# Tracked bomb-disposal robot with arm

## Who needs it
- Police and army bomb squads, who must look at, pick up and carry off suspect objects from a safe distance.
- They work in streets, stairwells, stations and parked vehicles.

## What it must do
- Hold 5 kg in the gripper, ahead of the robot, with the arm fully stretched.
- Reach at least 1.1 m from the arm's first lifting axis, and grip objects up to 120 mm wide.
- Drive at 1.5 m/s on the level.
- Climb a 35° slope with 5 kg in the gripper, and single steps of 200 mm.
- Carry 600 N of tools or shielding on top.
- Run for 2 hours of mixed work on a 24 V battery.
- Show the operator both the whole scene and the fingers.
- Take commands by radio, or by optical fibre where jammers are on.
- If power or link is lost, the arm, the drive and anything that lifts the robot must hold still.

## Limits
- Mass: 38 kg, for a lift by two people.
- Vehicle body ready for transport, arm not counted: 800 mm long at most.
- Width over everything: 550 mm at most.
- Sealing: IP65.
- Nothing on the arm may snag on fences or wires.
- The battery must be reachable with the arm in place.
- The arm must come off as a unit without rewiring.

## Business
- 100 robots a year.
- A middle-priced product for professional users.
- The maker is a precision machine shop that works in small batches. It can pay for two dedicated moulds at most, and cuts only plain cylindrical gears itself.

---

## What 38 kg, and 5 kg at full stretch, come to

The mass budget is 38 kg, but the pieces as sized add up to an estimated 43.7 kg. The loads below use the larger figure.

- **Slope:** 48.7 kg × 9.81 × sin 35° = 274 N. On an 80.2 mm wheel radius that is 11.0 Nm for each track.
- **Shoulder:** the arm measures 490 + 560 + 268 = 1,318 mm to the fingertips. There 5 kg gives 65 Nm. The arm itself, an estimated 8.8 kg centred 0.66 m out, adds 57, which makes 122 Nm.
- **Step:** some 60 % of the weight on raised flipper tips is 257 N × 0.2385 m = 61 Nm.

## The choices that shape the robot

| Question | Taken | What loses, and why |
|---|---|---|
| Climbing 200 mm | Two flippers on the front axle | Plain tracks need a nose wheel with its axle near 200 mm; here it lies at 86 |
| Arm joints | Worm gears, with motors in the tubes | A linear actuator on a 40 mm lever must push 122 / 0.04 = 3.1 kN and cannot fold the arm both ways. A strain-wave gear has less play, but is dearer |
| Arm position | Beside the turret, on the right | On the centreline it folds into the camera, whose base is 106 mm wide |
| Hull | Milled plates, screwed and dowelled | A welded box must be machined again to line up the bearings across it |

## Tracks and flippers share one axle

Each track has a 350 W gear motor and a 37:49 gear pair. Its 11 Nm at 265 rpm become 13.7 Nm at the wheel after losses, at 1.68 m/s. A motor is 190 mm long in a hull 244 mm wide inside, so the right one lies behind the left and drives through an idler.

The front axles are hollow. One 20 mm shaft passes through both and turns the flippers, while pulleys on the front wheels drive their belts. The tips can be set 255 mm high (86 + 238.5 × sin 45°). Swung down, they raise the axle to about 273 mm. A clutch slips at 140 Nm, which limits what a fall puts on the worm gear. If one flipper takes it all, its 17 mm hexagon twists at 140,000 / (0.188 × 17³) = 152 MPa, so the shaft is hardened steel.

The flippers are also outriggers. About the front axle, arm and load weigh 12.0 kg·m, while the hull without its flippers, centred an estimated 50 mm ahead of the middle, gives back 32.5 × 0.2125 = 6.9. The missing 5.1 kg·m, or 50 Nm, rests on the flippers.

## One worm gear for four axes

A module 2 worm turns a 27-tooth bronze wheel at shoulder, elbow, turret and flippers; the wrist has 22 teeth. The shop cannot cut throated wheels, so they are bought.

At the shoulder's peak of 190 Nm the worm thrusts with 190 / 0.027 = 7.0 kN, on a taper roller bearing of 14 kN static. The wheel's shaft turns in two bearings of 7 kN static, one on each side, which share that force and the worm's side thrust. Flank pressure is an estimated 905 MPa against 1,050, still to be tested. A 6.3° lead may run backwards, so every gear motor has a brake.

The upper tube is 45 × 2 mm. At its turned end, 190 Nm / 2,577 mm³ = 74 MPa, against a yield of 240. The keyway there leaves 0.8 mm of wall, and its notch is still to be worked out.

| Axis | Needs | Rated |
|---|---|---|
| Track, each | 11.0 Nm | 13.7 |
| Flippers | 61 Nm | 87 |
| Turret, arm stretched across a 35° slope | 122 × sin 35° = 70 Nm | 87 |
| Shoulder | 122 Nm | 127 |
| Elbow | about 64 Nm | 87 |
| Wrist pitch | about 13 Nm | 29 |
| Wrist roll, jaw motor plus 5 kg 100 mm off centre | 6.5 + 4.9 = 11.4 Nm | 12 |

One worm between two wheels closes both fingers. Its 60 Nm are shared, so each tip presses with 30 / 0.206 = 146 N.

## How a machine shop makes it, 100 times a year

| Pieces | Material | Process, and what it asks |
|---|---|---|
| Side plates, floor, walls | 6061-T6 | Milled from plate; pockets with round corners |
| Decks | 6061-T6 | Laser-cut, then relieved from below on the mill |
| Joint housings, worm blocks, gripper case and head | 6061-T6 | Milled from solid; in housings and blocks, both worm seats are bored in one clamping |
| Arm tubes | 6061-T6 | Drawn tube, ends turned to their sockets |
| Wheels, pulleys | 6061-T6 | Turned, tooth gaps milled |
| Wheel axles, hollow shafts; knuckles, fingers | 7075-T6 | Turned; milled |
| Worms, spur gears | 42CrMo4 | Thread-cut, hardened and polished; hobbed |
| Tracks, flipper belts | Natural rubber on aramid cords | Pressed; the two moulds part at the guide rib |
| Rollers, guides, liners | Acetal | Turned or milled |
| Carrying rods | Stainless 304 | Bent |
| Brackets of the gripper's cameras | 5052-H32 | Laser-cut and bent; ends bevelled in line with their ramps |
| Gripper cap, board carriers | PA12 | Sintered from powder, without a mould |
| Gaskets | Closed-cell foam | Laser-cut |

Motors, bearings, seals, clutch, battery, radio, controllers and cameras are bought.

## Power and wires

All drives at their peak take 2 × 25 + 3 × 5.5 + 11 = 78 A, behind an 80 A fuse. A contactor drops on the stop switch or a lost link, and the brakes close.

The arm's harness runs through the turret spindle, the hollow joint shafts and the tubes. Driver boards behind the elbow and wrist motors, and one in the gripper, keep it 4 mm thick. A slip ring lets the turret turn. One blind-mate connector joins arm and hull.

## Building and opening it

1. The flipper gearbox goes on the floor, followed by walls and electrics. Each side plate then slides over the flipper shaft onto two dowels.
2. Two decks close the hull on one gasket. The rear one lifts off after 12 M3 screws, with the camera on it and the arm still in place.
3. The turret is built into a hood, which six M5 screws hold. The arm is built from the gripper back, so that each lead is drawn through before that joint's motor closes the way.
4. Wheels, rollers, tracks and flippers come last, and are tensioned from outside.

## Check against the brief

The model still lacks the jaw gaiter, the clamp ramps and the weight saving that this table calls for.

| Target | Verdict |
|---|---|
| 5 kg at full stretch, ahead | 122 of 127 Nm, on an estimated arm weight without jaw gaiter and clamp ramps: torque to be checked once all is weighed; balance on the lowered flippers to be tested |
| Reach 1.1 m | Met: 1.32 m |
| Grip 120 mm | Met: 147 mm at the pads' narrow end |
| 1.5 m/s | Met: 1.68 at rated torque |
| 35° slope | 11.0 of 13.7 Nm before the tracks' own drag, which is to be measured; grip and balance to be tested |
| 200 mm step | Height and torque met; climb to be tested |
| 600 N on deck | About 85 MPa for a plain 3 mm plate, 244 mm square, loaded on a 60 mm patch; with its openings, to be tested |
| 2 hours | 24 × 15.6 = 374 Wh allows 187 W on average; to be tested |
| Views; radio and fibre | Met, one picture at a time: camera on a mast, one on the turret, two at the gripper; both links fitted |
| Holds without power | Brakes on all these axes; to be tested |
| 38 kg | Missed: about 43.7 kg, which can hurt two people who lift it. Before release, 5.7 kg and the weight of jaw gaiter and clamp ramps must come out of the whole robot, motors and steel parts included, as its plates are already pocketed to 2.5 mm. Strength, drives and the load on the flippers must be worked out again; until then the arm comes off before a lift, with hood and turret, which leaves less than 43.7 − 8.8 = 34.9 kg |
| 800 mm long | Met: 697, flippers folded back |
| 550 mm wide | Met: 495 over the screw heads |
| IP65 | Missed at the jaw, whose gears run open in grease, where grit may jam them. They need a gaiter before release, made without a third mould; that and the rest to be tested, with sealant in the tube slits and gripper shell |
| No snagging | Missed at the gripper's neck, an open notch 18 mm long between head and case: a wire that drops in meets upright walls, 3 to 18 mm high at the case and 3 at the head's cheeks, which round off above that. The jaw gaiter must close it before release, flush with the case and free to roll with the head. Missed too at the four tube clamps, whose collars stand 2.5 mm and lugs 15.5 mm off the tubes with upright ends: ramps must cover these; the whole arm is then to be tested. No cable runs along its outside, but the gripper's two cameras stand 36 mm proud of it, where a bare one would hook a wire, which may set off a bomb. So the cheeks of each camera's bracket stand 38 mm high and run out before and behind it as ramps of 44°, with sealant smoothed over the 0.5 mm step at their ends, where a thin wire would stop. A wire across the gripper slides up them at any friction below 1 / tan 44° = 1.04; one that lies aslant or along the gripper may still catch, and must be tried. The cheeks leave 22° of view free to each side, and the open fingertips lie within 18° |
| Battery access, arm removal | Met: 12 screws free the deck over the battery; six free the arm, whose connector parts as it lifts |
| Middle price | Not costed yet: parts and shop hours at 100 a year must be priced before release |

**Weak spots that remain:**
- The shoulder has 4 % in hand, less what jaw gaiter and clamp ramps take, so the controller moves slowly with a load at reach. If weighing uses that up, the arm must be lightened.
- Stretched sideways with 5 kg, the robot would tip; the controller must refuse that, and be proved to do so before release.
- Each large wheel has 0.1 mm of play on its hexagon, about 0.1 / 6.6 = 0.015 rad. From the shoulder that is up to 20 mm at the fingertips, which the arm's weight takes up except near balance.
- Ground clearance is only 20 mm.

design.py (build123d, millimetres) builds the pieces and their assembly, and ends with product, the parts list, where each made piece names the folder of its shop programs. Its other words: bodies: what moves as one, the first standing still; joins: how the copies of a body hold; joints: a tree, each at 0 in the pose drawn; couples: gears, screws, belts and cables; rolls: how it runs on the floor; cables: drawn only; order: each copy with the way it comes from, and how far; show: about six seconds of the product at work; along: threaded on before the wire is fixed; carries: the load of its use; yearly: how many are made in a year; spec: the ratings, loads, sizes and flows of such a product; drives: what moves each axis; tools: tool points with their payload; tolerances: datums, sizes and fits that matter, by piece. Part 1 of 5:

FILE: design.py
"""Tracked EOD robot: two tracks, two flippers, a worm-driven arm with gripper, and a pan-tilt camera."""

import math
from collections import defaultdict
from functools import cache

from build123d import *


# ---- Running gear. Sizes across the robot are distances from its middle plane.
AXLE_X, AXLE_Z = 262.5, 86
BELT_PITCH, WHEEL_TEETH, TIP_TEETH, FLIPPER_BELT_TEETH = 10.5, 48, 17, 79
TOOTH_R, GAP_R, TOOTH_IN = 3.5, 4, 0.7  # round belt tooth, its gap in a wheel, and how far their middles lie inside the pitch line
BELT_IN, BELT_OUT, CLEAT_H = 1.4, 1.8, 4  # belt faces from the pitch line; cleat height
TRACK_CLEATS, FLIPPER_CLEATS = 41, 22
TRACK_Y, TRACK_W, WHEEL_Y, WHEEL_W = 138, 70, 140, 66
RIB_W, GROOVE_W, TRACK_RIB, FLIPPER_RIB = 5, 6, 6.5, 4.3  # guide rib inside the belts, and how far it reaches in from the pitch line
CORD_T, CORD_PITCH, CORD_GAP, CORD_EDGE, CORD_TIES = 0.8, 6, 2, 3, 8  # flat cords lie on the pitch line, with rubber all round each
TIP_SLACK, TIP_THROW, TIP_CAM_D, TIP_CAM_SEAT = 4, 3, 24, 2  # an eccentric behind the tip's round cover moves the roller 4 in and 2 out
TIP_COVER_D, TIP_COVER_T = 46, 2
FLIPPER_BELT_Y, FLIPPER_BELT_W, PULLEY_W = 213, 30, 22
FLIPPER_IN, FLIPPER_PLATE, FLIPPER_OUT = 217, 235.5, 241
FLIPPER_DROOP, FLIPPER_EDGE = 11.25, 7  # the frame's edge lies that far inside the pitch line
LINER_SOLE, LINER_T, LINER_W, LINER_FROM, LINER_L, LINER_SINK = 4.6, 6, 21.5, 70, 124, 1.5  # a flipper's belt slides on a liner along each flank
BRIGHT_T, BRIGHT_SCREWS = 2, [(102, 23), (102, -23), (190, 0)]
FRAME_Y, FRAME_T, FRAME_RELIEF = 201, 2, 2
FRAME_FIELDS = ((-141, -55, 35, 133), (-51, 31, 35, 82), (-51, 31, 86, 133), (35, 101, 35, 133), (105, 141, 35, 133))
GUIDE_SCREWS = [(x, 26) for x in (-165, -128, -35, 0, 35, 128, 165)]
ROAD_D, ROAD_W, ROAD_AXLE_D, ROAD_SEAT = 31.8, 42, 9.98, 18.93  # a road roller at each guide screw, tight on two 6800 bearings
GUIDE_T, GUIDE_BOSS, GUIDE_HALF, GUIDE_SOLE, GUIDE_H = 6, 1.3, 185, 11.5, 12  # a rail on each side of the rollers, 1.5 over the teeth
STAYS = [(-163, 110), (163, 110), (-166, 55), (166, 55)]
ROLLERS, ROLLER_D, TOP_STAYS = [(-80, 143.5), (80, 143.5)], 36.8, [(-163, 136), (163, 136)]  # the top stays are roller axles without a roller
WHEEL_BOLTS, CARRIER_BOLTS, REAR_BOLTS, TRACK_SLACK, TRACK_TAKE_UP = 52, 66, 36, 8, 4
DRIVE_MODULE, GEAR_TEETH, PINION_TEETH, GEAR_Y, GEAR_W = 1.5, 49, 37, 111, 10
MOTOR_RISE, MOTOR_Y, MOTOR_BOLTS, MOTOR_PILOT, MOUNT_T = 7.5, 103, 40, 32, 4.5  # face of a 52 mm gear motor
MOUNT_SCREWS = {"left": [(-105, 8), (-104, -16), (-62, -34)], "right": [(-160, 8), (-159, -16), (-105, -34), (-62, -34)]}  # from the front axle
TENSION_X, TENSION_SPAN, TENSION_Z = -305, 24, 3.6  # behind the rear axle: a key reaches its screw from the rear, between side plate and track
SHAFT_D, SHAFT_TIP_D, SHAFT_HEX, SHAFT_SHOULDER, SHAFT_END, FLIPPER_BOX_Y = 20, 19.4, 17, 214.6, 238, 52
HUB_SQUARE, HUB_CORNER, HUB_BOSS, HUB_TIGHT = 26, 4.2, 41, 0.02  # a steel hub in each flipper, tight in the frame and on the shaft's hexagon
BUSH_Y, SHIM_T, END_PLAY = 213.5, 1, 0.3  # shims of 0.3 to 1.5 on the bushes' flanges are picked to leave each hub that play
CLUTCH_Z, CLUTCH_D, CLUTCH_L, CLUTCH_BOLTS, CLUTCH_KEY = 73, 66, 52, 46, 45  # slip clutch on the flipper shaft, from the middle of its worm wheel
CLUTCH_DOWEL_SLOT = 7  # of the clutch's two dowels, one stands in a reamed hole of the quill and one in a radial slot that long

# ---- Hull
HULL_Y, PLATE_T, PLATE_R, UPSTAND_T = 122, 10, 66, 2.5
HULL_REAR, HULL_FRONT, WALL_T = -221, 312, 8
FLOOR_Z, FLOOR_T, DECK_Z, DECK_T = 30, 8, 131, 6
DECK_SEAM, BEAM_W, BEAM_H = 44, 20, 10  # the deck behind the seam lifts off the battery, fuses and boards with the arm in place
GASKET_T, GASKET_GAP, PAD_D, HOOD_PAD_D = 1.5, 1, 5.4, 11  # closed-cell foam, squeezed until the pads round the screws stand on metal
FLOOR_SCREWS_X, WALL_SCREWS_Z, WALL_SCREWS_Y = (-200, -80, 80, 200, 290), (42, 112), (-60, 60)
FLOOR_DOWELS_X = (-145, 250)  # they line up the side plates, and with them the bearings of the flipper shaft
FLOOR_DOWEL_SEAT, FLOOR_DOWEL_DEPTH, FLOOR_DOWEL_SLOT = 4.02, 6, 6  # in a side plate: a hole for the front dowel, and for the rear one a slot, which sets only the height
DECK_SCREWS_X, DECK_EDGE = (-205, -120, -25, 28, 60, 150, 240, 300), 3
TAIL_X, TAIL_TOP, TAIL_HOLLOW, TAIL_SCREWS, LAMP_AT = -285, 60, 56, [(-234, 42), (-268, 42)], (-262, 45)
RANGER_Y, RANGER_Z = 95, 95
SPARE_SCREWS, DECK_SPARES = [(-16, 74), (-37, 74)], [(x, 8) for x in (-27, 3, 15)]  # in rear wall and deck, they shut the threads for accessories
POST_AT, POST_D, POST_TOP, FOOT_BOLTS, CAMERA_Z, CAMERA_BOLTS = (-62, 20), 40, 318, 56, 326, 84
TILT_X, TILT_Z = 23, 119
WHIP_AT, GPS_AT, AERIAL_BOLTS, AERIAL_BASE_H, WHIP_LEAN = (-166, 98), (-52, 100), 25, 16, 10
HANDLE_AT, HANDLE_SPAN, HANDLE_H, HANDLE_GRIP, SWITCH_AT, PORT_AT = (-182, -35), 110, 42, 68, (-128, 18), (0, -40)
ROD_AT, ROD_D, ROD_BEND, GRIP_Y, GRIP_Z, GRIP_X, GRIP_L = (200, 120), 12, 15, 162, 215, 174, 80
GRIP_D, GRIP_RING, FLUTES, FLUTE_D, FLUTE_CIRCLE = 22, 13, 6, 5, 24  # a grip's end is fluted as far as a ring groove
ROD_BLOCK, ROD_SCREWS, ROD_PIN_Z, ROD_PIN_HOLE = (40, 18, 20), [(-14, -4), (14, -4)], 7, 4.1
# Electrics on the floor: middle, and spacing of the screws in x and y
BATTERY, MAIN_BOARD, RADIO = ((-128, 0), 100, 166), ((15, -62), 110, 80), ((-8, 55), 80, 0)
CONTROLLERS, CONTACTOR, FUSES = [((125, -76), 70, 0), ((125, -22), 70, 0)], ((68, 92), 50, 0), ((-5, 5), 80, 0)
BOARD_L, BOARD_W, BOARD_T, BOARD_SPAN = 66, 26, 1.6, 58  # joint driver board
BUS_IN, MOTOR_PLUG, SENSOR_PLUG, PLUG_H = (17, -6), (-12.5, 6), (-22, 0), 17.6  # a mated Micro-Fit 3.0 plug stands that high
GRIPPER_BOARD_W, GRIPPER_HOLES = 52, 26.6
GRIPPER_PLUGS = {"power": (28, 0), "signals": (22, -22), "upper camera": (11, -22), "lower camera": (27.5, 22), "roll encoder": (1, -22), "jaw": (12, 21.5), "roll": (-14, 21.5)}
MAIN_PLUGS = {"battery": (-48, 20), "flipper bus": (42, 37), "turret bus": (54, 25), "shoulder bus": (54, 12), "arm signals": (54, -6), "track bus": (54, -26), "coil": (2, 37), "stop": (-30, 37), "radio": (22, 37),
              "camera": (-50, 0), "port": (-15, -37), "front right": (35, -37), "front left": (20, -37), "rear right": (-50, -26), "rear left": (-50, -14), "lamp": (-35, -37)}
FLIPPER_BOARD, HOOD_BOARDS = ((145, 88), BOARD_SPAN, 0), {"turret": ((140, -55), BOARD_SPAN, 0), "shoulder": ((140, -15), BOARD_SPAN, 0)}
DOCK, DOCK_W, DOCK_L, DOCK_UNDER, DOCK_FLOAT = ((78, -33), 0, 68), 14, 56, 16, 1  # the drawer connector between hull and arm base, which mates as the hood is lowered

# ---- Arm
HOOD_REAR, HOOD_FRONT, HOOD_Y, HOOD_TOP, HOOD_T, HOOD_BEVEL = 55, 288, 108, 166, 4, 20
HOOD_SCREWS, HOOD_SEAT = [(x, y) for x in (75, 170, 252) for y in (-99, 99)], 141
TURRET_X, CONE_TOP, NECK_TOP, SHOULDER_Z, NECK_BOLTS = 235, 198, 222, 253, 36
HEAD_Y, HUB_Y, DRIVE_CAMERA_Y, DRIVE_CAMERA_DIP = -32, -49, 20, 12
UPPER_ARM, FOREARM, UPPER_TUBE, FORE_TUBE = 490, 560, 45, 40
TUBE_WALL, TUBE_KEY, TUBE_KEY_L, KEY_FROM_MOUTH = {UPPER_TUBE: 2, FORE_TUBE: 1.5}, 3, 16, 12  # a key at each end of a tube stands in the clamp's slit
SOCKET_UNDER, TUBE_PLAY = 0.2, 0.08  # sockets are bored under the stock's size, and the tubes' ends are turned to slide in them
SHOULDER_POSE, FOREARM_POSE, GRIPPER_POSE = 120, 16.5, -38  # degrees above straight ahead
# Worm gearing; z runs along the joint's axis from the middle of the wheel, x along the worm
WORM_MODULE, JAW_MODULE, WORM_D, WORM_HALF = 2, 1.5, 18, 11.5
WORM_SEAT, WORM_END, WORM_NEAR, WORM_TAIL = 22, 33, 24, 35  # its bearing seats, at the cap and toward the motor
WHEEL_SHARE = {WORM_MODULE: 0.58, JAW_MODULE: 0.5}  # of the pitch, that a bronze tooth fills
HEAVY_HEX, LIGHT_HEX, HEX_DEPTH, CHIP_ROOM = 10, 7, 10.5, 1.5  # the motors' 12 and 8 mm shafts end in hexagons, which float in the worms' tails
BARRELS = {"7002": (32.02, 9, 35, -40), "30202": (35.02, 11.75, 36, -42.5)}  # by the worm's bearings: their bore and width, the cap's thread, whose crests are bored to pass them, and where the barrel ends
ARM_TEETH, WRIST_TEETH, JAW_TEETH, WHEEL_HALF, JAW_HALF, HUB_D = 27, 22, 21, 7, 6, 33.5
FLANGE_Z, INNER_Z, PLATE_Z, OUTER_Z, PLATE_TOP = -33, -13, 11, 17, 18.5
ARM_HALF, ARM_HUB, ARM_OUTER_Z, ARM_HEX, ARM_END_D, COLLAR_T = 8, 10, 20, 27, 25, 1  # the heavy joints: a double-row bearing on each side of the wheel's hub
FLANGE_D, FLANGE_T, FLANGE_BOLTS, UNDER_HEAD, DOWEL_CIRCLE, PILOT_D, CABLE_BORE, HEX = 54, 7, 42, 2, 40, 22, 14, 24
HEX_PLAY, SHAFT_FLAT, WHEEL_FLAT = 0.1, 0.01, 0.04  # play of a worm wheel on its hexagon, and how far a flat of the shaft and of the wheel may lie off its place
LAND_D, SEAL_D = 32, 40  # the seal's land and bore are the shoulders of the main bearing's inner and outer ring
DOWEL_ANGLE, DOWEL_TIGHT, DOWEL_EASY = 150, 5.98, 6.02  # two 6 mm dowels carry the torque through the flanges of flipper quill, turret, shoulder and elbow
INNER_SEAT, OUTER_SEAT, BLOCK_SEAT, BLOCK_SEAT_Z = 41.99, 31.99, 46.99, 19  # N7, for the 3806 or 6806, the 6804 and the 6906 bearings
PLUG_THREAD, MOTOR_FACE, MOTOR_BOSS, MOTOR_CIRCLES = 35, 45, 16, {32: (26, 4, 45), 28: (22, 4, 45)}  # faces of 32 and 28 mm gear motors
MOTOR_SQUARES, MOTOR_FLANGE_R, MOTOR_FLANGE_T, MOTOR_FLANGE_PLAY = {32: 30, 28: 26}, 7.5, 7, 0.06  # a motor's square flange lies in a pocket, whose sides take the torque
POCKET_MOUTH, DIMPLE = MOTOR_FACE - 0.5, 1.5  # a set screw stands that deep in the flange
LID_NIP, LID_PIN, CONE_NIP = 0.15, 4, 0.1  # lids and cone stand off their faces, so that they press on what they hold
HARNESS_WAY, LEAD_WAY = 11, 6.8  # the arm's leads pass side by side, and a five-way JST SH plug (6 x 2.8) passes
HOUSING_HALF, BARREL_STEP, SOCKET_FROM, SOCKET_TO = 25, 47, 48, 83
ROOT_HALF, ROOT_FROM, ROOT_TO = 22.5, 26, 66
LUG_W, LUG_L, LUG_H, LUG_SCREW, LUG_SINK, SLIT_W, SLIT_SAW = 26, 24, 13, 7, 5, 3.5, 100
SEAM_W, SEAM_DEPTH, SEAM_SAW, SEAM_ARC = 1, 0.3, 32, 220  # seam between a barrel and its clamp's collar
ARM_DRUM, WRIST_DRUM = 78, 68
BLOCK_HALF, COVER_T, SLIP_SCREWS, SLIP_L, SLIP_OUTLET, BLOCK_SCREWS = 20, 7, 54, 56, 13, [(-29, -27), (29, -27), (-35, 13), (35, 13)]
BLOCK_FEET, CONE_SCREWS = [(x, z) for x in (-22, 22) for z in (-15.5, 15.5)], [(-16, 36), (16, 36)]
# Gripper; x runs along the roll axis from the wrist's axis
BODY_W, BODY_H, BODY_R, BODY_SIDE, SHELL_WALL = 80, 60, 7, -35, 2.5
CASE_FRONT, CASE_REAR, SHELL_FRONT, SHELL_REAR, CAP_REAR, BLOCK_REAR = 26, -27, -33, -136, -144, -48
ROLL_X, ROLL_MODULE, ROLL_TEETH, ROLL_PINION, ROLL_ANGLE = 1, 1, 45, 17, 24
ROLL_BOSS, ROLL_CIRCLE, JAW_FACE_X, JAW_WALL = 13, (20, 4, 45), -26, 3.5  # faces of the 26 mm roll motor and of the jaw motor
CASE_SCREWS, CABLE_LANE, CASE_PILOT = [(-26, -18), (-26, 18), (35, -18)], -28.25, 3.1
BRACKET_SCREWS, CAP_SCREW_X, CAP_SCREW_Z, EYE_PIVOT = [(-41, -8), (-41, 8)], -131, 0, (-50, 50)
EYE_LEAD_X, ROLL_LEAD, BLOCK_LEAD = -55, (-15, 14), (13, -26)  # holes for leads
PIVOT_X, JAW_PINS, FINGER_SEAT, FINGER_SCREWS, FINGER_W = 62, 8, -6, (44, 57), 16
JAW_PIN_TIGHT, JAW_PIN_EASY = 3.98, 4.07  # two 4 mm dowels are pressed into a knuckle, and pass its wheel with play
FINGER_HEADS, FINGER_NUTS = 5, -16  # seats of the screws in a knuckle, and of their nuts inside the finger
JAW_SHUT, JAW_OPEN = -2.2, 20
PAD_FROM, PAD_L, PAD_T, PAD_PROUD = 1, 22, 2, 0.5  # rubber pad in each fingertip

# Gear motors: diameter and length of the head, diameter of the can, and whole length with brake and encoder
MOTORS = {"Shoulder gear motor": (32, 44, 31.9, 150), "Gear motor": (32, 44, 31.9, 150), "Turret gear motor": (32, 39, 38, 125), "Wrist gear motor": (28, 40, 27.9, 130),
          "Jaw gear motor": (32, 42, 26, 101), "Roll gear motor": (26, 44, 25.9, 110), "Track gear motor": (52, 64, 50, 190)}

# ---- Worked out
WHEEL_R, TIP_R = (n * BELT_PITCH / (2 * math.pi) for n in (WHEEL_TEETH, TIP_TEETH))
PLATE_OUT, LEDGE_Z = HULL_Y + PLATE_T, DECK_Z - DECK_T
DECK_HALF = PLATE_OUT - UPSTAND_T - 0.2
DRIVE_CENTRES = DRIVE_MODULE * (GEAR_TEETH + PINION_TEETH) / 2
MOTOR_AT = (-math.sqrt(DRIVE_CENTRES**2 - MOTOR_RISE**2), MOTOR_RISE)
RIGHT_MOTOR_AT = (MOTOR_AT[0] - DRIVE_MODULE * PINION_TEETH, MOTOR_RISE)  # each motor spans the hull, so the right one lies behind the left and drives through an idler
ARM_OFFSET, WRIST_OFFSET, JAW_OFFSET = ((WORM_D + d) / 2 for d in (ARM_TEETH * WORM_MODULE, WRIST_TEETH * WORM_MODULE, JAW_TEETH * JAW_MODULE))
ROLL_CENTRES = ROLL_MODULE * (ROLL_TEETH + ROLL_PINION) / 2
ROLL_MOTOR = (ROLL_CENTRES * math.cos(math.radians(ROLL_ANGLE)), ROLL_CENTRES * math.sin(math.radians(ROLL_ANGLE)))
TURRET_WHEEL_Z = HOOD_TOP - HOOD_T - BLOCK_HALF
BODY_MID = BODY_SIDE + BODY_W / 2
FLIPPER_L = 240
for _ in range(20):  # the centres that a belt of whole teeth asks for
    FLIPPER_LEAN = math.asin((WHEEL_R - TIP_R) / FLIPPER_L)
    FLIPPER_L = (FLIPPER_BELT_TEETH * BELT_PITCH - math.pi * (WHEEL_R + TIP_R) - 2 * FLIPPER_LEAN * (WHEEL_R - TIP_R)) / (2 * math.cos(FLIPPER_LEAN))

X, Y, Z = Vector(1, 0, 0), Vector(0, 1, 0), Vector(0, 0, 1)
ON = (Align.CENTER, Align.CENTER, Align.MIN)
UNDER = (Align.CENTER, Align.CENTER, Align.MAX)
CUT = Mode.SUBTRACT
PITCH = {2.5: 0.45, 3: 0.5, 4: 0.7, 5: 0.8, 6: 1, 8: 1.25, 10: 1.5, 12: 1, 16: 1, 18: 1, 35: 1.5, 36: 1.5}
CLEARANCE = {2.5: 2.9, 3: 3.4, 4: 4.5, 5: 5.5, 6: 6.6, 8: 9}
COUNTERBORE = {3: 6, 4: 7.5, 5: 9}


# ======== Features that many pieces share
def facing(point, way):
    return Plane(origin=point, z_dir=way).location


def polar(r, degrees):
    return (r * math.cos(math.radians(degrees)), r * math.sin(math.radians(degrees)))


def circle_of(d, count, start=0, about=(0, 0)):
    return [(about[0] + x, about[1] + y) for x, y in (polar(d / 2, start + 360 * k / count) for k in range(count))]


def corners_of(middle, long, wide):
    return sorted({(middle[0] + i * long / 2, middle[1] + j * wide / 2) for i in (-1, 1) for j in (-1, 1)})


def at_x(x, spots):
    return [(x, a, b) for a, b in spots]


def at_y(y, spots):
    return [(a, y, b) for a, b in spots]


def at_z(z, spots):
    return [(a, b, z) for a, b in spots]


def across(y):
    """The sketch plane at y that has x to the right and z up; it extrudes toward -y."""
    return Plane.XZ.offset(-y)


def contour(profile):
    """A lathe profile of (diameter, z, corner) as runs of (radius, z): two points a line, three an arc. A corner is a chamfer, or a radius if negative."""
    profile = [p for p, before in zip(profile, profile[-1:] + profile) if p[:2] != before[:2]]
    points, turns = [Vector(p[0] / 2, p[1]) for p in profile], []
    for k, p in enumerate(points):
        size = profile[k][2] if len(profile[k]) > 2 else 0
        a, b = (points[k - 1] - p).normalized(), (points[(k + 1) % len(points)] - p).normalized()
        half = math.radians(a.get_angle(b)) / 2
        if size < 0:
            reach = -size / math.tan(half)
            turns.append([p + a * reach, p + (a + b).normalized() * (size - size / math.sin(half)), p + b * reach])
        else:
            turns.append([p + a * size, p + b * size] if size else [p])
    runs = []
    for turn, after in zip(turns, turns[1:] + turns[:1]):
        runs += [turn] * (len(turn) > 1) + [[turn[-1], after[0]]] * ((turn[-1] - after[0]).length > 1e-6)
    return [[(p.X, p.Y) for p in run] for run in runs]


def turned(profile, mode=Mode.ADD, plane=Plane.XZ):
    with BuildSketch(plane) as section:
        with BuildLine():
            for run in contour(profile):
                ThreePointArc(*run) if len(run) == 3 else Line(*run)
        make_face()
    revolve(section.sketch, Axis(plane.origin, plane.y_dir), mode=mode)


def lathe_piece(profile):
    with BuildPart() as piece:
        turned(profile)
    return piece.part


def sleeve(bore, outside, start, end, edge=0.3):
    return [(bore, start, edge), (outside, start, edge), (outside, end, edge), (bore, end, edge)]


def block(x0, x1, y0, y1, z0, z1, mode=Mode.ADD):
    with Locations(((x0 + x1) / 2, (y0 + y1) / 2, (z0 + z1) / 2)):
        Box(abs(x1 - x0), abs(y1 - y0), abs(z1 - z0), mode=mode)


def patch(x0, x1, y0, y1, r=0, mode=Mode.ADD):
    with Locations(((x0 + x1) / 2, (y0 + y1) / 2)):
        RectangleRounded(abs(x1 - x0), abs(y1 - y0), r, mode=mode) if r else Rectangle(abs(x1 - x0), abs(y1 - y0), mode=mode)


def discs(spots, d, mode=Mode.ADD):
    with Locations(*spots):
        Circle(d / 2, mode=mode)


def outline(*points, mode=Mode.ADD):
    area = sum(a[0] * b[1] - b[0] * a[1] for a, b in zip(points, points[1:] + points[:1]))
    Polygon(*(points if area > 0 else points[::-1]), align=None, mode=mode)


def sharp(sketch, hollow):
    """The sketch's inside corners if hollow, else its outside ones."""
    found = []
    for face in sketch.faces():
        for vertex in face.vertices():
            covered = sum(face.is_inside(Vector(vertex) + Vector(*polar(0.05, 15 * k + 4))) for k in range(24))
            found += [vertex] * (covered > 13 if hollow else covered < 11)
    return found


def holes(points, way, d, depth, lead=0):
    """Holes that start at the points, in a face that looks toward way; lead: a chamfer at the mouth."""
    with Locations(*[facing(p, way) for p in points]):
        Cylinder(d / 2, depth, align=UNDER, mode=CUT)
        if lead:
            Cone(d / 2, d / 2 + lead, lead, align=UNDER, mode=CUT)


def tapped(points, way, size, depth):
    """Blind threads, with the tap drill two pitches deeper."""
    holes(points, way, size, depth)
    holes(points, way, size - PITCH[size], depth + 2 * PITCH[size])


def sunk(points, way, size, depth):
    """Clearance holes for ISO 10642 countersunk screws."""
    holes(points, way, CLEARANCE[size], depth, 1.12 * size - CLEARANCE[size] / 2)


def counterbored(points, way, size, depth, head):
    holes(points, way, CLEARANCE[size], depth)
    holes(points, way, COUNTERBORE[size], head)


def threads(points, way, size, depth, male=False):
    return [{"male": male, "d": size, "pitch": PITCH[size], "from": list(p), "to": list(Vector(p) - way * depth)} for p in points]


def cut_teeth(module, count, start, end, backlash):
    """Involute teeth, 20 degrees, on the blank between start and end; a tooth points along +x."""
    pitch, slant = module * count / 2, math.radians(20)
    base, root, tip = pitch * math.cos(slant), pitch - 1.25 * module, pitch + module

    def half(r):
        roll = math.acos(min(1, base / r))
        return math.degrees(math.pi / (2 * count) - backlash / (2 * pitch) + math.tan(slant) - slant - math.tan(roll) + roll)

    with BuildSketch(Plane.XY.offset(start)) as wheel:
        with BuildLine():
            for k in range(count):
                mid, step = 360 * k / count, 360 / count
                for side in (-1, 1):
                    ThreePointArc(*[polar(r, mid + side * half(r)) for r in (root, pitch - 0.3 * module, tip)])
                ThreePointArc(polar(tip, mid - half(tip)), polar(tip, mid), polar(tip, mid + half(tip)))
                Line(polar(root, mid + half(root)), polar(root, mid + step - half(root)))
        make_face()
    extrude(wheel.sketch, end - start, dir=Z)


def tip_d(module, count):
    return module * (count + 2)


def gear_piece(blank, module, count, start, end, backlash):
    """The teeth, with the blank's hubs and bore."""
    root = tip_d(module, count) - 4.5 * module - 1
    cut_teeth(module, count, start, end, backlash)
    holes([(0, 0, end)], Z, root - 1, end - start)
    turned([(min(p[0], root), *p[1:]) for p in blank])


def hexagon_hole(flats, start, end):
    with BuildSketch(Plane.XY.offset(start)) as hexagon:
        RegularPolygon(flats / 2, 6, major_radius=False)
    extrude(hexagon.sketch, end - start, mode=CUT)


def hexagon_flats(flats, start, end):
    with BuildSketch(Plane.XY.offset(start)) as waste:
        Circle(flats)
        RegularPolygon(flats / 2, 6, major_radius=False, mode=CUT)
    extrude(waste.sketch, end - start, mode=CUT)


def belt_gaps(radius, count, start, end, phase):
    with BuildSketch(Plane.XY.offset(start)) as gaps:
        discs(circle_of(2 * (radius - TOOTH_IN), count, phase), 2 * GAP_R)
    extrude(gaps.sketch, end - start, mode=CUT)


def rim(radius, start, end, rib=FLIPPER_RIB):
    """The outside of a belt wheel, with the groove for the guide rib."""
    d, floor, mid = round(2 * (radius - BELT_IN), 1) - 0.1, round(2 * (radius - max(rib + 0.1, GAP_R + TOOTH_IN)), 1) - 0.4, (start + end) / 2
    return [(d, start), (d, mid - GROOVE_W / 2), (floor, mid - GROOVE_W / 2), (floor, mid + GROOVE_W / 2), (d, mid + GROOVE_W / 2), (d, end)]


# ======== Hull
def side_plate(side):
    """As the right plate lies, seen from outside: x forward, y up from the floor, z outward from its inner face."""
    front, slots = (AXLE_X, AXLE_Z), ((TRACK_SLACK - TRACK_TAKE_UP) / 2 - AXLE_X, AXLE_Z)
    mount = [(AXLE_X + x, AXLE_Z + z) for x, z in MOUNT_SCREWS[side]]
    rear_dowel, front_dowel = ((x, FLOOR_Z - FLOOR_T / 2) for x in FLOOR_DOWELS_X)
    with BuildPart() as plate:
        with BuildSketch() as plan:
            with Locations((0, AXLE_Z)):
                SlotCenterToCenter(2 * AXLE_X, 2 * PLATE_R)
            patch(AXLE_X - 20, HULL_FRONT + 2, AXLE_Z - PLATE_R, AXLE_Z, 3)
            fillet(sharp(plan.sketch_local, True), 8)
            with Locations(*corners_of(slots, REAR_BOLTS, REAR_BOLTS)):
                SlotCenterToCenter(TRACK_SLACK + TRACK_TAKE_UP, CLEARANCE[6], mode=CUT)
        extrude(amount=PLATE_T)
        with BuildSketch():  # ledge for the deck
            patch(HULL_REAR - 8, HULL_FRONT + 40, LEDGE_Z, LEDGE_Z + 60, 6)
        extrude(amount=PLATE_T - UPSTAND_T, mode=CUT)
        with BuildSketch():  # lightening pockets
            patch(-208, -174, 36, 117, 10)
            patch(-156, -3, 36, 117, 10)
            patch(3, min(mount)[0] - 8, 36, 112, 10)
            patch(174, 226, 62, 117, 10)
            if side == "right":
                patch(112, 155, 62, 117, 10)
        extrude(amount=7.5, mode=CUT)
        with BuildSketch():
            with Locations(rear_dowel):
                SlotOverall(FLOOR_DOWEL_SLOT, FLOOR_DOWEL_SEAT + 0.02)
        extrude(amount=FLOOR_DOWEL_DEPTH, mode=CUT)
        holes(at_z(0, [front_dowel]), -Z, FLOOR_DOWEL_SEAT, FLOOR_DOWEL_DEPTH)
        holes(at_z(PLATE_T, [front]), Z, 54, PLATE_T, 0.5)
        holes(at_z(PLATE_T, circle_of(CARRIER_BOLTS, 4, 45, front) + GUIDE_SCREWS + STAYS), Z, 5, PLATE_T)
        holes(at_z(PLATE_T, corners_of((TENSION_X, AXLE_Z), 0, TENSION_SPAN)), Z, 4, PLATE_T)
        sunk(at_z(PLATE_T - UPSTAND_T, ROLLERS + TOP_STAYS), -Z, 4, UPSTAND_T)
        sunk(at_z(PLATE_T, HULL_SCREWS + TAIL_SCREWS), Z, 4, PLATE_T)
        sunk(at_z(PLATE_T, mount), Z, 5, PLATE_T)
        tapped([(x, LEDGE_Z, DECK_HALF - DECK_EDGE - HULL_Y) for x in DECK_SCREWS_X], Y, 3, 5.5)
    return plate.part


WALL_XS = (HULL_REAR + WALL_T / 2, HULL_FRONT - WALL_T / 2)
BEAM_SCREWS = corners_of((DECK_SEAM, LEDGE_Z - BEAM_H / 2), BEAM_W / 2, 0)
HULL_SCREWS = [(x, FLOOR_Z - FLOOR_T / 2) for x in FLOOR_SCREWS_X] + [(x, z) for x in WALL_XS for z in WALL_SCREWS_Z] + BEAM_SCREWS
WALL_SCREWS = [(x, y) for x in WALL_XS for y in WALL_SCREWS_Y]
BOX_FEET = [(AXLE_X - x, FLIPPER_BOX_Y - z) for x, z in BLOCK_FEET]
FLOOR_M3 = [p for unit in (MAIN_BOARD, RADIO, *CONTROLLERS, CONTACTOR, FUSES, FLIPPER_BOARD) for p in corners_of(*unit)]


def other_hand(shape, plane):
    with BuildPart() as piece:
        add(shape)
        mirror(about=plane, mode=Mode.REPLACE)
    return piece.part


def make_right_side_plate():
    return side_plate("right")


def make_left_side_plate():
    return other_hand(side_plate("left"), Plane.XZ)


def make_floor():
    """Its top is z = 0; the electrics stand on bosses in a shallow pocket."""
    with BuildPart() as floor:
        block(HULL_REAR, HULL_FRONT, -HULL_Y, HULL_Y, -FLOOR_T, 0)
        with BuildSketch() as pocket:
            patch(HULL_REAR + WALL_T, HULL_FRONT - WALL_T, 14 - HULL_Y, HULL_Y - 14, 10)
            patch(AXLE_X - 34, HULL_FRONT, FLIPPER_BOX_Y - 23, HULL_Y, mode=CUT)
            for x, y in corners_of(*MAIN_BOARD)[::2]:
                patch(x - 4, x + 4, y + 4, -HULL_Y, 3.9, CUT)
            for x, y in corners_of(*CONTACTOR):
                patch(x - 4, x + 4, y - 4, HULL_Y, 3.9, CUT)
            discs(FLOOR_M3, 7.6, CUT)
            discs(corners_of(*BATTERY), 14, CUT)
            fillet(sharp(pocket.sketch_local, False), 5.5)
        extrude(amount=-5.5, mode=CUT)
        tapped(at_z(0, FLOOR_M3), Z, 3, 5)
        tapped(at_z(0, corners_of(*BATTERY)), Z, 4, 5.1)
        sunk(at_z(-FLOOR_T, WALL_SCREWS + BOX_FEET), -Z, 4, FLOOR_T)
        for s in (-1, 1):
            tapped([(x, s * HULL_Y, -FLOOR_T / 2) for x in FLOOR_SCREWS_X], Y * s, 4, 11.2)
            holes([(x, s * HULL_Y, -FLOOR_T / 2) for x in FLOOR_DOWELS_X], Y * s, 3.98, 8)
    return floor.part


def wall(rear):
    """x across the robot, y up from the floor, z outward from its inner face."""
    with BuildPart() as piece:
        block(-HULL_Y, HULL_Y, FLOOR_Z, LEDGE_Z, 0, WALL_T)
        with BuildSketch():  # lightening pocket
            patch(-80, 80, FLOOR_Z + 14, LEDGE_Z - 12, 10)
            patch(15 - HULL_Y, HULL_Y - 15, FLOOR_Z + 14, RANGER_Z - 14, 10)
            if rear:
                (a, z), (b, _) = SPARE_SCREWS
                patch(-a - 6, -b + 6, z - 6, z + 6, 5.9, CUT)
        extrude(amount=5.5, mode=CUT)
        holes([(s * RANGER_Y, RANGER_Z, WALL_T) for s in (-1, 1)], Z, 18, WALL_T)
        if rear:
            holes([(-LAMP_AT[1], 51, WALL_T)], Z, 6, WALL_T)
            holes([(-y, z, WALL_T) for y, z in SPARE_SCREWS], Z, 4, WALL_T)
        tapped([(y, FLOOR_Z, WALL_T / 2) for y in WALL_SCREWS_Y], -Y, 4, 9.2)
        tapped([(y, LEDGE_Z, WALL_T - DECK_EDGE) for y in WALL_SCREWS_Y], Y, 3, 5.5)
        for s in (-1, 1):
            tapped([(s * HULL_Y, z, WALL_T / 2) for z in WALL_SCREWS_Z], X * s, 4, 11.2)
    return piece.part


def make_front_wall():
    return wall(False)


def make_rear_wall():
    return wall(True)


def make_tail():
    """Low beam behind the hull: x across the robot, y up from the floor, z rearward from the wall."""
    with BuildPart() as tail:
        block(-HULL_Y, HULL_Y, FLOOR_Z, TAIL_TOP, 0, HULL_REAR - TAIL_X)
        chamfer(tail.edges().filter_by(Axis.X).group_by(Axis.Z)[-1], 6)
        with BuildSketch():
            patch(15 - HULL_Y, HULL_Y - 15, FLOOR_Z + 3, TAIL_TOP - 3, 7.5)
        extrude(amount=TAIL_HOLLOW, mode=CUT)
        holes([(-LAMP_AT[1], TAIL_TOP, HULL_REAR - LAMP_AT[0])], Y, 12, 4)
        for s in (-1, 1):
            tapped([(s * HULL_Y, z, HULL_REAR - x) for x, z in TAIL_SCREWS], X * s, 4, 11.2)
    return tail.part


def make_cross_beam():
    """Under the seam of the decks; its top is z = 0."""
    with BuildPart() as beam:
        block(-BEAM_W / 2, BEAM_W / 2, -HULL_Y, HULL_Y, -BEAM_H, 0)
        tapped([(s * DECK_EDGE, y, 0) for s in (-1, 1) for y in WALL_SCREWS_Y], Z, 3, 5.5)
        for s in (-1, 1):
            tapped([(x - DECK_SEAM, s * HULL_Y, z - LEDGE_Z) for x, z in BEAM_SCREWS], Y * s, 4, 11.2)
    return beam.part


AERIAL_SCREWS = circle_of(AERIAL_BOLTS, 3, 0, WHIP_AT) + circle_of(AERIAL_BOLTS, 3, 0, GPS_AT)
HANDLE_SCREWS, BLOCK_BOLTS = corners_of(HANDLE_AT, 0, HANDLE_SPAN), [(ROD_AT[0] + x, s * (ROD_AT[1] + y)) for x, y in ROD_SCREWS for s in (-1, 1)]
DECK_BOSSES = (([POST_AT], 68), ([WHIP_AT, GPS_AT], 38), (HANDLE_SCREWS, 18), ([SWITCH_AT], 26))


def deck_screws(rear, front):
    return [(x, s * (DECK_HALF - DECK_EDGE)) for x in DECK_SCREWS_X if rear < x < front for s in (-1, 1)] + [(x, y) for x in (rear + DECK_EDGE, front - DECK_EDGE) for y in WALL_SCREWS_Y]


def without_pads(d):
    """Takes the pad round each deck screw out of a sketch; they run out to the edge, so that the gasket passes inside them."""
    with Locations(*[(x, s * DECK_HALF) for x in DECK_SCREWS_X for s in (-1, 1)]):
        SlotCenterToCenter(2 * DECK_EDGE, d, 90, mode=CUT)
    with Locations(*[(x, y) for x in (HULL_REAR, DECK_SEAM, HULL_FRONT) for y in WALL_SCREWS_Y]):
        SlotCenterToCenter(2 * DECK_EDGE, d, mode=CUT)


def deck_plate(rear, front, bosses):
    """A plate between two edges; its pads and bosses stand on z = 0."""
    with BuildSketch() as plan:
        patch(rear + 0.1, front - 0.1, -DECK_HALF, DECK_HALF, 2)
    extrude(plan.sketch, DECK_T)
    with BuildSketch() as relief:
        patch(rear - 1, front + 1, -PLATE_OUT, PLATE_OUT)
        without_pads(PAD_D)
        for spots, d in bosses:
            discs(spots, d, CUT)
    extrude(relief.sketch, GASKET_GAP, mode=CUT)
    holes(at_z(DECK_T, deck_screws(rear, front)), Z, CLEARANCE[3], DECK_T)


def make_deck():
    with BuildPart() as deck:
        deck_plate(HULL_REAR, DECK_SEAM, DECK_BOSSES)
        with BuildSketch():
            with Locations(PORT_AT):
                RectangleRounded(36, 40, 3)
            discs([POST_AT], 20)
            discs([WHIP_AT, GPS_AT], 10)
        extrude(amount=DECK_T, mode=CUT)
        with BuildSketch() as pocket:  # thinned from below between its fittings
            patch(HULL_REAR + 12, DECK_SEAM - 14, -112, 112, 10)
            patch(PORT_AT[0] - 23, DECK_SEAM, PORT_AT[1] - 25, PORT_AT[1] + 25, 8, CUT)
            for spots, d in DECK_BOSSES:
                discs(spots, d + 2, CUT)
            fillet(sharp(pocket.sketch_local, False), 5.5)
        extrude(amount=3, mode=CUT)
        holes(at_z(DECK_T, HANDLE_SCREWS), Z, CLEARANCE[6], DECK_T)
        for spots, size in ((circle_of(FOOT_BOLTS, 4, 45, POST_AT), 4), (AERIAL_SCREWS + DECK_SPARES, 3), ([SWITCH_AT], 16)):
            holes(at_z(DECK_T, spots), Z, size, DECK_T)
    return deck.part


def make_arm_deck():
    with BuildPart() as deck:
        deck_plate(DECK_SEAM, HULL_FRONT, ((HOOD_SCREWS, 12), (BLOCK_BOLTS, 9)))
        with BuildSketch() as opening:  # under the hood, round the corner that holds the arm's socket
            patch(HOOD_REAR + 8, HOOD_FRONT - 9, -87, 87)
            patch(HOOD_REAR, DOCK[0][0] + DOCK_W, -HOOD_Y, DOCK[0][1] + DOCK[2] / 2 + 7, mode=CUT)
            fillet(opening.vertices(), 6)
            with Locations(DOCK[0]):
                RectangleRounded(DOCK_W + 2 * DOCK_FLOAT, DOCK_L + 2 * DOCK_FLOAT, 3)
        extrude(amount=DECK_T, mode=CUT)
        holes(at_z(DECK_T, corners_of(*DOCK)), Z, CLEARANCE[3], DECK_T)
        holes(at_z(DECK_T, HOOD_SCREWS + BLOCK_BOLTS), Z, 5, DECK_T)
    return deck.part


def make_deck_gasket():
    with BuildPart() as gasket:
        with BuildSketch():
            patch(HULL_REAR, HULL_FRONT, -DECK_HALF, DECK_HALF, 2)
            for rear, front in ((HULL_REAR + WALL_T, DECK_SEAM - BEAM_W / 2), (DECK_SEAM + BEAM_W / 2, HULL_FRONT - WALL_T)):
                patch(rear + 1, front - 1, 1 - HULL_Y, HULL_Y - 1, 1, CUT)
            without_pads(PAD_D + 0.2)
        extrude(amount=GASKET_T)
    return gasket.part


def make_hood_gasket():
    with BuildPart() as gasket:
        with BuildSketch():
            patch(HOOD_REAR, HOOD_FRONT, -HOOD_Y, HOOD_Y, 1)
            patch(HOOD_REAR + 8, HOOD_FRONT - 9, -88, 88, 6, CUT)
            discs(HOOD_SCREWS, HOOD_PAD_D + 0.4, CUT)
        extrude(amount=GASKET_T)
    return gasket.part


POST_FOOT = [(36, 0), (66, 0, 0.5), (66, 5, 0.5), (46, 5), (46, 22, 1), (POST_D + 0.1, 22, 0.5), (POST_D + 0.1, 4), (36, 4)]
CAMERA_PLATE = [(POST_D + 0.1, -26, 0.5), (56, -26, 3), (56, -6), (112, -6, 2), (112, 0, 0.5), (20, 0), (20, POST_TOP - CAMERA_Z), (POST_D + 0.1, POST_TOP - CAMERA_Z)]
AERIAL_BASE = [(12, 0), (33, 0, 0.5), (33, 11, 0.5), (18, 11), (18, AERIAL_BASE_H, 0.5), (12, AERIAL_BASE_H)]
GRIP = [(0, 3), (10, 3), (10, 0), (GRIP_D, 0, 2), *[(GRIP_D - 2 * deep, GRIP_RING + z) for deep, z in ((0, 0), (1, 0), (1, 2), (0, 2))], (GRIP_D, GRIP_L, 2),
        (ROD_D + 0.1, GRIP_L, 0.5), (ROD_D + 0.1, 16), (0, 16)]
POST_L, ROD_START, ROD_END = POST_TOP - DECK_Z - 4, DECK_Z + 1, GRIP_X - GRIP_L + 20


def tube(d, wall_t, length):
    with BuildPart() as piece:
        with BuildSketch():
            Circle(d / 2)
            Circle(d / 2 - wall_t, mode=CUT)
        extrude(amount=length)
    return piece.part


def make_camera_post():
    return tube(POST_D, 2, POST_L)


def make_post_foot():
    with BuildPart() as foot:
        turned(POST_FOOT)
        holes(at_z(5, circle_of(FOOT_BOLTS, 4, 45)), Z, CLEARANCE[4], 5)
    return foot.part


def make_camera_plate():
    with BuildPart() as plate:
        turned(CAMERA_PLATE)
        holes(at_z(0, circle_of(CAMERA_BOLTS, 3)), Z, CLEARANCE[4], 6)
        for way in (-X, Y):
            holes([way * 28 - Z * 16], way, 5, 10)
    return plate.part


def make_aerial_base():
    with BuildPart() as base:
        turned(AERIAL_BASE)
        holes(at_z(11, circle_of(AERIAL_BOLTS, 3)), Z, CLEARANCE[3], 11)
    return base.part


def carrying_rod(side):
    """From its pinned foot up, outward and back into the grip."""
    high, out = GRIP_Z - ROD_START, side * (GRIP_Y - ROD_AT[1])
    with BuildPart() as rod:
        with BuildLine() as path:
            FilletPolyline((0, 0, 0), (0, 0, high), (0, out, high), (ROD_END - ROD_AT[0], out, high), radius=ROD_BEND)
        with BuildSketch():
            Circle(ROD_D / 2)
        sweep(path=path.line)
        holes([(0, ROD_D, DECK_Z + ROD_PIN_Z - ROD_START)], Y, ROD_PIN_HOLE, 2 * ROD_D)
    return rod.part


def make_left_carrying_rod():
    return carrying_rod(1)


def make_right_carrying_rod():
    return carrying_rod(-1)


def make_grip():
    with BuildPart() as grip:
        turned(GRIP)
        holes(at_z(0, circle_of(FLUTE_CIRCLE, FLUTES)), -Z, FLUTE_D, GRIP_RING + 1)
    return grip.part


def make_rod_block():
    long, wide, high = ROD_BLOCK
    with BuildPart() as piece:
        with BuildSketch():
            RectangleRounded(long, wide, 2)
        extrude(amount=high)
        holes([(0, 0, high)], Z, ROD_D + 0.1, high)
        holes(at_z(high, ROD_SCREWS), Z, CLEARANCE[5], high)
        holes([(0, wide / 2, ROD_PIN_Z)], Y, 3.98, wide)
    return piece.part


# ======== Tracks. Round pieces have z outward along their axle.
def belt_path(big, small, centres, s):
    """The point at s along the pitch line, from the back of the big wheel, and its outward direction in degrees."""
    lean = math.asin((big - small) / centres)
    first, straight, nose = big * (math.pi / 2 + lean), centres * math.cos(lean), small * (math.pi / 2 - lean)
    if s > first + straight + nose:
        (x, y), angle = belt_path(big, small, centres, 2 * (first + straight + nose) - s - 1e-9)
        return (x, -y), -angle
    angle = math.degrees(math.pi - min(s, first) / big - max(s - first - straight, 0) / small)
    run = min(max(s - first, 0), straight) / straight
    x, y = polar(big + (small - big) * run, angle)
    return (x + centres * run, y), angle


def loop(big, small, centres, mode=Mode.ADD):
    """The area that a belt round two wheels shuts in."""
    angle = 90 - math.degrees(math.asin((big - small) / centres))
    (a, b), (c, d) = polar(big, angle), polar(small, angle)
    with BuildSketch() as area:
        with BuildLine():
            ThreePointArc((a, b), (-big, 0), (a, -b))
            Line((a, -b), (centres + c, -d))
            ThreePointArc((centres + c, -d), (centres + small, 0), (centres + c, d))
            Line((centres + c, d), (a, b))
        make_face()
    add(area.sketch, mode=mode)


def cord_band(small, centres, teeth, width):
    """Endless cords, which take the belt's pull, and the cross ties whose ends hold them in the mould."""
    span = width - 2 * CORD_EDGE + CORD_GAP
    count = round(span / CORD_PITCH)
    with BuildSketch() as ring:
        loop(WHEEL_R + CORD_T / 2, small + CORD_T / 2, centres)
        loop(WHEEL_R - CORD_T / 2, small - CORD_T / 2, centres, CUT)
    with BuildPart() as band:
        with BuildSketch(*[Plane.XY.offset(CORD_EDGE + span * k / count) for k in range(count)]):
            add(ring.sketch)
        extrude(amount=span / count - CORD_GAP)
        with BuildSketch():
            discs([belt_path(WHEEL_R, small, centres, teeth * BELT_PITCH * k / CORD_TIES)[0] for k in range(CORD_TIES)], CORD_GAP)
            add(ring.sketch, mode=Mode.INTERSECT)
        extrude(amount=width)
    return band.part


def belt(small, centres, teeth, width, cleats, rib_at, rib):
    """Rubber belt with round teeth and a guide rib inside, cross cleats outside; it is moulded round its cords."""
    # Teeth, lands and rib are faced in the mould with 0.3 of PTFE-coated nylon cloth, which is drawn as part of the belt
    length, cord = teeth * BELT_PITCH, cord_band(small, centres, teeth, width)
    with BuildPart() as piece:
        with BuildSketch():
            loop(WHEEL_R + BELT_OUT, small + BELT_OUT, centres)
            spots = [belt_path(WHEEL_R, small, centres, length * k / cleats) for k in range(cleats)]
            with Locations(*[Location((*p, 0), (0, 0, angle)) for p, angle in spots]):
                outline((1, -2.8), (BELT_OUT + CLEAT_H - 0.05, -1.3), (BELT_OUT + CLEAT_H - 0.05, 1.3), (1, 2.8))
        extrude(amount=width)
        with BuildSketch():
            loop(WHEEL_R - BELT_IN, small - BELT_IN, centres)
            spots = [belt_path(WHEEL_R, small, centres, BELT_PITCH * k) for k in range(teeth)]
            discs([Vector(p) - Vector(polar(TOOTH_IN, angle)) for p, angle in spots], 2 * TOOTH_R, CUT)
        extrude(amount=width, mode=CUT)
        with BuildSketch(Plane.XY.offset(rib_at - RIB_W / 2)):
            loop(WHEEL_R, small, centres)
            loop(WHEEL_R - rib, small - rib, centres, CUT)
        extrude(amount=RIB_W)
        add(cord, mode=CUT)
    return piece.part


TRACK = (WHEEL_R, 2 * AXLE_X, WHEEL_TEETH + round(4 * AXLE_X / BELT_PITCH), TRACK_W)
FLIPPER_BELT = (TIP_R, FLIPPER_L, FLIPPER_BELT_TEETH, FLIPPER_BELT_W)


def make_track():
    return belt(*TRACK, TRACK_CLEATS, TRACK_W / 2, TRACK_RIB)


def make_track_cord():
    return cord_band(*TRACK)


def make_flipper_belt():
    return belt(*FLIPPER_BELT, FLIPPER_CLEATS, PULLEY_W / 2, FLIPPER_RIB)


def make_flipper_cord():
    return cord_band(*FLIPPER_BELT)


def rib_groove(d, middle):
    """In a plain roller; its floor rolls on the rib, which carries it from tooth to tooth."""
    floor = d - 2 * (TRACK_RIB - TOOTH_IN - TOOTH_R)
    return [(size, middle + side * GROOVE_W / 2) for size, side in ((d, -1), (floor, -1), (floor, 1), (d, 1))]


RIM_BORE, GROOVE_BORE, GROOVE_BORE_Z, WEB_Z, REAR_HUB_D = 146.6, 143.1, 28, WHEEL_W - 3, 55
PULLEY_WEB, WINDOW_D, WHEEL_WINDOWS, PULLEY_WINDOWS = 3, 30, circle_of(102, 8), circle_of(106, 8)
FRONT_WHEEL = [(RIM_BORE, 0, 0.5), *rim(WHEEL_R, 0, WHEEL_W, TRACK_RIB), (40, WHEEL_W, 0.5), (40, WEB_Z, 0.5), (GROOVE_BORE, WEB_Z, -1), (GROOVE_BORE, GROOVE_BORE_Z), (RIM_BORE, GROOVE_BORE_Z)]
REAR_WHEEL = [(47, 0, 0.5), *rim(WHEEL_R, 0, WHEEL_W, TRACK_RIB), (40, WHEEL_W, 0.5), (40, 59), (47, 59), (47, 6), (49.5, 6), (49.5, 4.15), (47, 4.15)]
PULLEY = [(40, -7, 0.5), (64, -7, 0.5), (64, 0), *rim(WHEEL_R, 0, PULLEY_W), (RIM_BORE, PULLEY_W, 0.5), (RIM_BORE, PULLEY_WEB, -1), (40, PULLEY_WEB, 0.5)]
TIP_SEAT = 21.93  # tight on two 6900 bearings, with the groove of a DIN 472 ring behind them

TIP_ROLLER = [(18, 0, 0.5), *rim(TIP_R, 0, PULLEY_W), (TIP_SEAT, PULLEY_W, 0.5), (TIP_SEAT, 18.1), (23, 18.1), (23, 17), (TIP_SEAT, 17), (TIP_SEAT, 5), (18, 5)]
# Axles, carriers and their spacers
CARRIER = [(41, 0), (53.97, 0, 0.5), (53.97, PLATE_T), (78, PLATE_T, 0.5), (78, 15, 0.5), (55, 15), (55, 66, 0.5), (47, 66, 0.8), (47, 57.35), (49.5, 57.35), (49.5, 55.5), (47, 55.5), (47, 2.5), (41, 2.5)]
FRONT_AXLE = [(21, -3.5, 0.3), (25, -3.5, 0.4), (25, -1.3), (23.9, -1.3), (23.9, 0), (25, 0), (25, 0.1), (30, 0.1, 0.5), (30, 66.5), (35, 66.5, 0.8), (35, 85), (62, 85, 0.5), (62, 92, 0.5),
              (39.9, 92), (39.9, 101, 0.5), (23, 101, 0.5), (23, 83.6), (21, 83.6)]  # an O-ring behind the bush seals the flipper shaft
REAR_AXLE = [(18, 0, 0.5), (64, 0, 0.5), (64, 7, 0.5), (35, 7), (35, 14), (30, 14), (30, 67, 0.8), (8, 67), (8, 48), (18, 48)]
HUB_CAP = [(9, 0), (35, 0), (35, 1), (38, 1), (38, 8, 1), (15, 8), (15, 3), (9, 3)]
BEARING_SPACER = sleeve(43, 46.9, 0, 35)
AXLE_HEX, AXLE_HEX_PLAY, BACKLASH = 27, 0.06, 0.08
AXLE_GEAR = [(AXLE_HEX, 0), (tip_d(DRIVE_MODULE, GEAR_TEETH), 0), (tip_d(DRIVE_MODULE, GEAR_TEETH), GEAR_W), (35, GEAR_W), (35, 13.5), (AXLE_HEX, 13.5)]
PINION = sleeve(12.03, tip_d(DRIVE_MODULE, PINION_TEETH), 0, GEAR_W, 0)
STAY_L = FRAME_Y - PLATE_OUT
STAY = [(5.5, 0), (12, 0, 0.3), (12, STAY_L, 0.3), (5.5, STAY_L)]
ROLLER_AXLE = [(0, 13), (3.3, 13), (3.3, 11), (4, 11), (4, 0), (12, 0, 0.3), (12, STAY_L, 0.3), (5, STAY_L), (5, STAY_L - 11.5), (4.2, STAY_L - 11.5), (4.2, STAY_L - 13.5), (0, STAY_L - 13.5)]
RIB_Z = TRACK_Y + TRACK_W / 2 - PLATE_OUT
RETURN_ROLLER = [(31, 0), (ROLLER_D, 0, 0.5), *rib_groove(ROLLER_D, RIB_Z - 0.5), (ROLLER_D, STAY_L - 1, 0.5),
                 (31, STAY_L - 1), (31, STAY_L - 17), (12.2, STAY_L - 17), (12.2, 20), (31, 20)]
GUIDE_Z, ROAD_RECESS = 2 * RIB_Z - STAY_L, 5.5
ROAD_AXLE = [(5.5, 0), (12, 0, 0.3), (12, GUIDE_Z), (ROAD_AXLE_D, GUIDE_Z), (ROAD_AXLE_D, STAY_L, 0.3), (5.5, STAY_L)]
ROAD_ROLLER = [(ROAD_SEAT, 0, 0.4), (ROAD_D, 0, 1), *rib_groove(ROAD_D, ROAD_W / 2), (ROAD_D, ROAD_W, 1), (ROAD_SEAT, ROAD_W, 0.4),
               (ROAD_SEAT, ROAD_W - ROAD_RECESS), (17, ROAD_W - ROAD_RECESS), (17, ROAD_RECESS), (ROAD_SEAT, ROAD_RECESS)]
IDLER = [(26, 0), (tip_d(DRIVE_MODULE, PINION_TEETH), 0), (tip_d(DRIVE_MODULE, PINION_TEETH), GEAR_W), (29.98, GEAR_W, 0.3), (29.98, 1), (26, 1)]  # tight on a 6200 bearing
IDLER_PIN = [(0, -3.1), (3.3, -3.1), (3.3, -4.5), (4, -4.5), (4, -14.8), (10, -14.8, 0.5), (10, 0), (15, 0), (15, 0.9), (0, 0.9)]
IDLER_BOSS, IDLER_FLOOR = GEAR_Y + 1 - MOTOR_Y, 3
TIP_PIN = [(0, 0), (13.6, 0, 0.5), (13.6, 5), (10, 5), (10, 25.7, 0.5), (5, 25.7), (5, 14), (4.2, 14), (4.2, 12), (0, 12)]
TIP_SPACER = [(10.05, 0), (13.6, 0), (13.6, 4), (17.6, 4), (17.6, 5.5), (10.05, 5.5)]
FLIPPER_COVER = [(9, 0), (150.5, 0), (150.5, 3, 1), (52, 3), (52, 5.5, 1), (40, 5.5, 0.5), (40, 4), (22, 4), (22, 2), (9, 2)]


def make_front_wheel():
    with BuildPart() as wheel:
        turned(FRONT_WHEEL)
        belt_gaps(WHEEL_R, WHEEL_TEETH, 0, WHEEL_W, 0)
        holes(at_z(WHEEL_W, circle_of(WHEEL_BOLTS, 6)), Z, CLEARANCE[5], WHEEL_W - WEB_Z)
        holes(at_z(WHEEL_W, WHEEL_WINDOWS), Z, WINDOW_D, WHEEL_W - WEB_Z)  # lightening holes behind the pulley
    return wheel.part


def make_rear_wheel():
    with BuildPart() as wheel:
        turned(REAR_WHEEL)
        belt_gaps(WHEEL_R, WHEEL_TEETH, 0, WHEEL_W, 0)
        with BuildSketch():  # hollow between hub and rim
            Circle(GROOVE_BORE / 2)
            Circle(REAR_HUB_D / 2, mode=CUT)
        extrude(amount=WEB_Z, mode=CUT)
        with BuildSketch():
            Circle(RIM_BORE / 2)
            Circle(REAR_HUB_D / 2, mode=CUT)
        extrude(amount=GROOVE_BORE_Z, mode=CUT)
    return wheel.part


def make_flipper_pulley():
    with BuildPart() as pulley:
        turned(PULLEY)
        belt_gaps(WHEEL_R, WHEEL_TEETH, 0, PULLEY_W, 180 / WHEEL_TEETH)
        holes(at_z(PULLEY_WEB, circle_of(WHEEL_BOLTS, 6)), Z, CLEARANCE[5], 10)
        holes(at_z(PULLEY_WEB, PULLEY_WINDOWS), Z, WINDOW_D, PULLEY_WEB)  # lightening holes behind the flipper's frame
    return pulley.part


def make_tip_roller():
    with BuildPart() as roller:
        turned(TIP_ROLLER)
        belt_gaps(TIP_R, TIP_TEETH, 0, PULLEY_W, 180)
    return roller.part


def make_axle_carrier():
    with BuildPart() as carrier:
        turned(CARRIER)
        holes(at_z(15, circle_of(CARRIER_BOLTS, 4, 45)), Z, CLEARANCE[5], 5)
    return carrier.part


def make_front_axle():
    with BuildPart() as axle:
        turned(FRONT_AXLE)
        hexagon_flats(AXLE_HEX - AXLE_HEX_PLAY, 0, 13.5)
        holes(at_z(92, circle_of(WHEEL_BOLTS, 6)), Z, 5, 7)
    return axle.part


def make_rear_axle():
    with BuildPart() as axle:
        turned(REAR_AXLE)
        holes(at_z(7, corners_of((0, 0), REAR_BOLTS, REAR_BOLTS)), Z, 6, 7)
        tapped([(-32, 0, TENSION_Z)], -X, 4, 14)
    return axle.part


def make_hub_cap():
    return lathe_piece(HUB_CAP)


def make_bearing_spacer():
    return lathe_piece(BEARING_SPACER)


def make_axle_gear():
    with BuildPart() as gear:
        gear_piece(AXLE_GEAR, DRIVE_MODULE, GEAR_TEETH, 0, GEAR_W, BACKLASH)
        hexagon_hole(AXLE_HEX, 0, 13.5)
        holes(at_z(GEAR_W, circle_of(49, 9)), Z, 11, GEAR_W)
    return gear.part


def make_drive_pinion():
    with BuildPart() as pinion:
        gear_piece(PINION, DRIVE_MODULE, PINION_TEETH, 0, GEAR_W, BACKLASH)
        block(0, 7.8, -2, 2, 0, GEAR_W, CUT)  # keyway to DIN 6885
        holes(at_z(GEAR_W, circle_of(33, 6, 30)), Z, 11, GEAR_W)
    return pinion.part


def make_idler_gear():
    with BuildPart() as gear:
        gear_piece(IDLER, DRIVE_MODULE, PINION_TEETH, 0, GEAR_W, BACKLASH)
        holes(at_z(GEAR_W, circle_of(41, 9)), Z, 6, GEAR_W)
    return gear.part


def make_idler_pin():
    return lathe_piece(IDLER_PIN)


def motor_mount(side, motor):
    """As the right one lies, about the front axle, with z outward from the motor's face."""
    rear, high = round(motor[0]) - 48, HULL_Y - MOTOR_Y
    with BuildPart() as mount:
        with BuildSketch() as plan:
            outline((rear, -42), (-50, -42), (-38, -20), (-38, 37), (rear, 37))
            fillet(plan.vertices(), 6)
        extrude(amount=high)
        with BuildSketch(Plane.XY.offset(MOUNT_T)):
            discs([motor], 66)
            patch(motor[0], 0, motor[1] - 33, 45)
            patch(-52, 0, -50, 0)
        extrude(amount=high, mode=CUT)
        if side == "right":  # boss for the idler's pin
            with Locations(MOTOR_AT):
                Cylinder(8, IDLER_BOSS, align=ON)
            holes([(*MOTOR_AT, IDLER_BOSS)], Z, 10.02, IDLER_BOSS - IDLER_FLOOR)
            holes([(*MOTOR_AT, IDLER_BOSS)], Z, CLEARANCE[4], IDLER_BOSS)
        holes(at_z(MOUNT_T, [motor]), Z, MOTOR_PILOT, MOUNT_T, 0.3)
        holes(at_z(MOUNT_T, circle_of(MOTOR_BOLTS, 4, 45, motor)), Z, CLEARANCE[5], MOUNT_T)
        tapped(at_z(high, MOUNT_SCREWS[side]), Z, 5, 11.5)
    return mount.part


def make_right_motor_mount():
    return motor_mount("right", RIGHT_MOTOR_AT)


def make_left_motor_mount():
    return other_hand(motor_mount("left", MOTOR_AT), Plane.XZ)


def make_tension_block():
    with BuildPart() as piece:
        with BuildSketch():
            RectangleRounded(12, TENSION_SPAN + 12, 2)
        extrude(amount=7.4)
        sunk(at_z(7.4, corners_of((0, 0), 0, TENSION_SPAN)), Z, 4, 7.4)
        holes([(6, 0, TENSION_Z)], X, CLEARANCE[4], 12)
    return piece.part
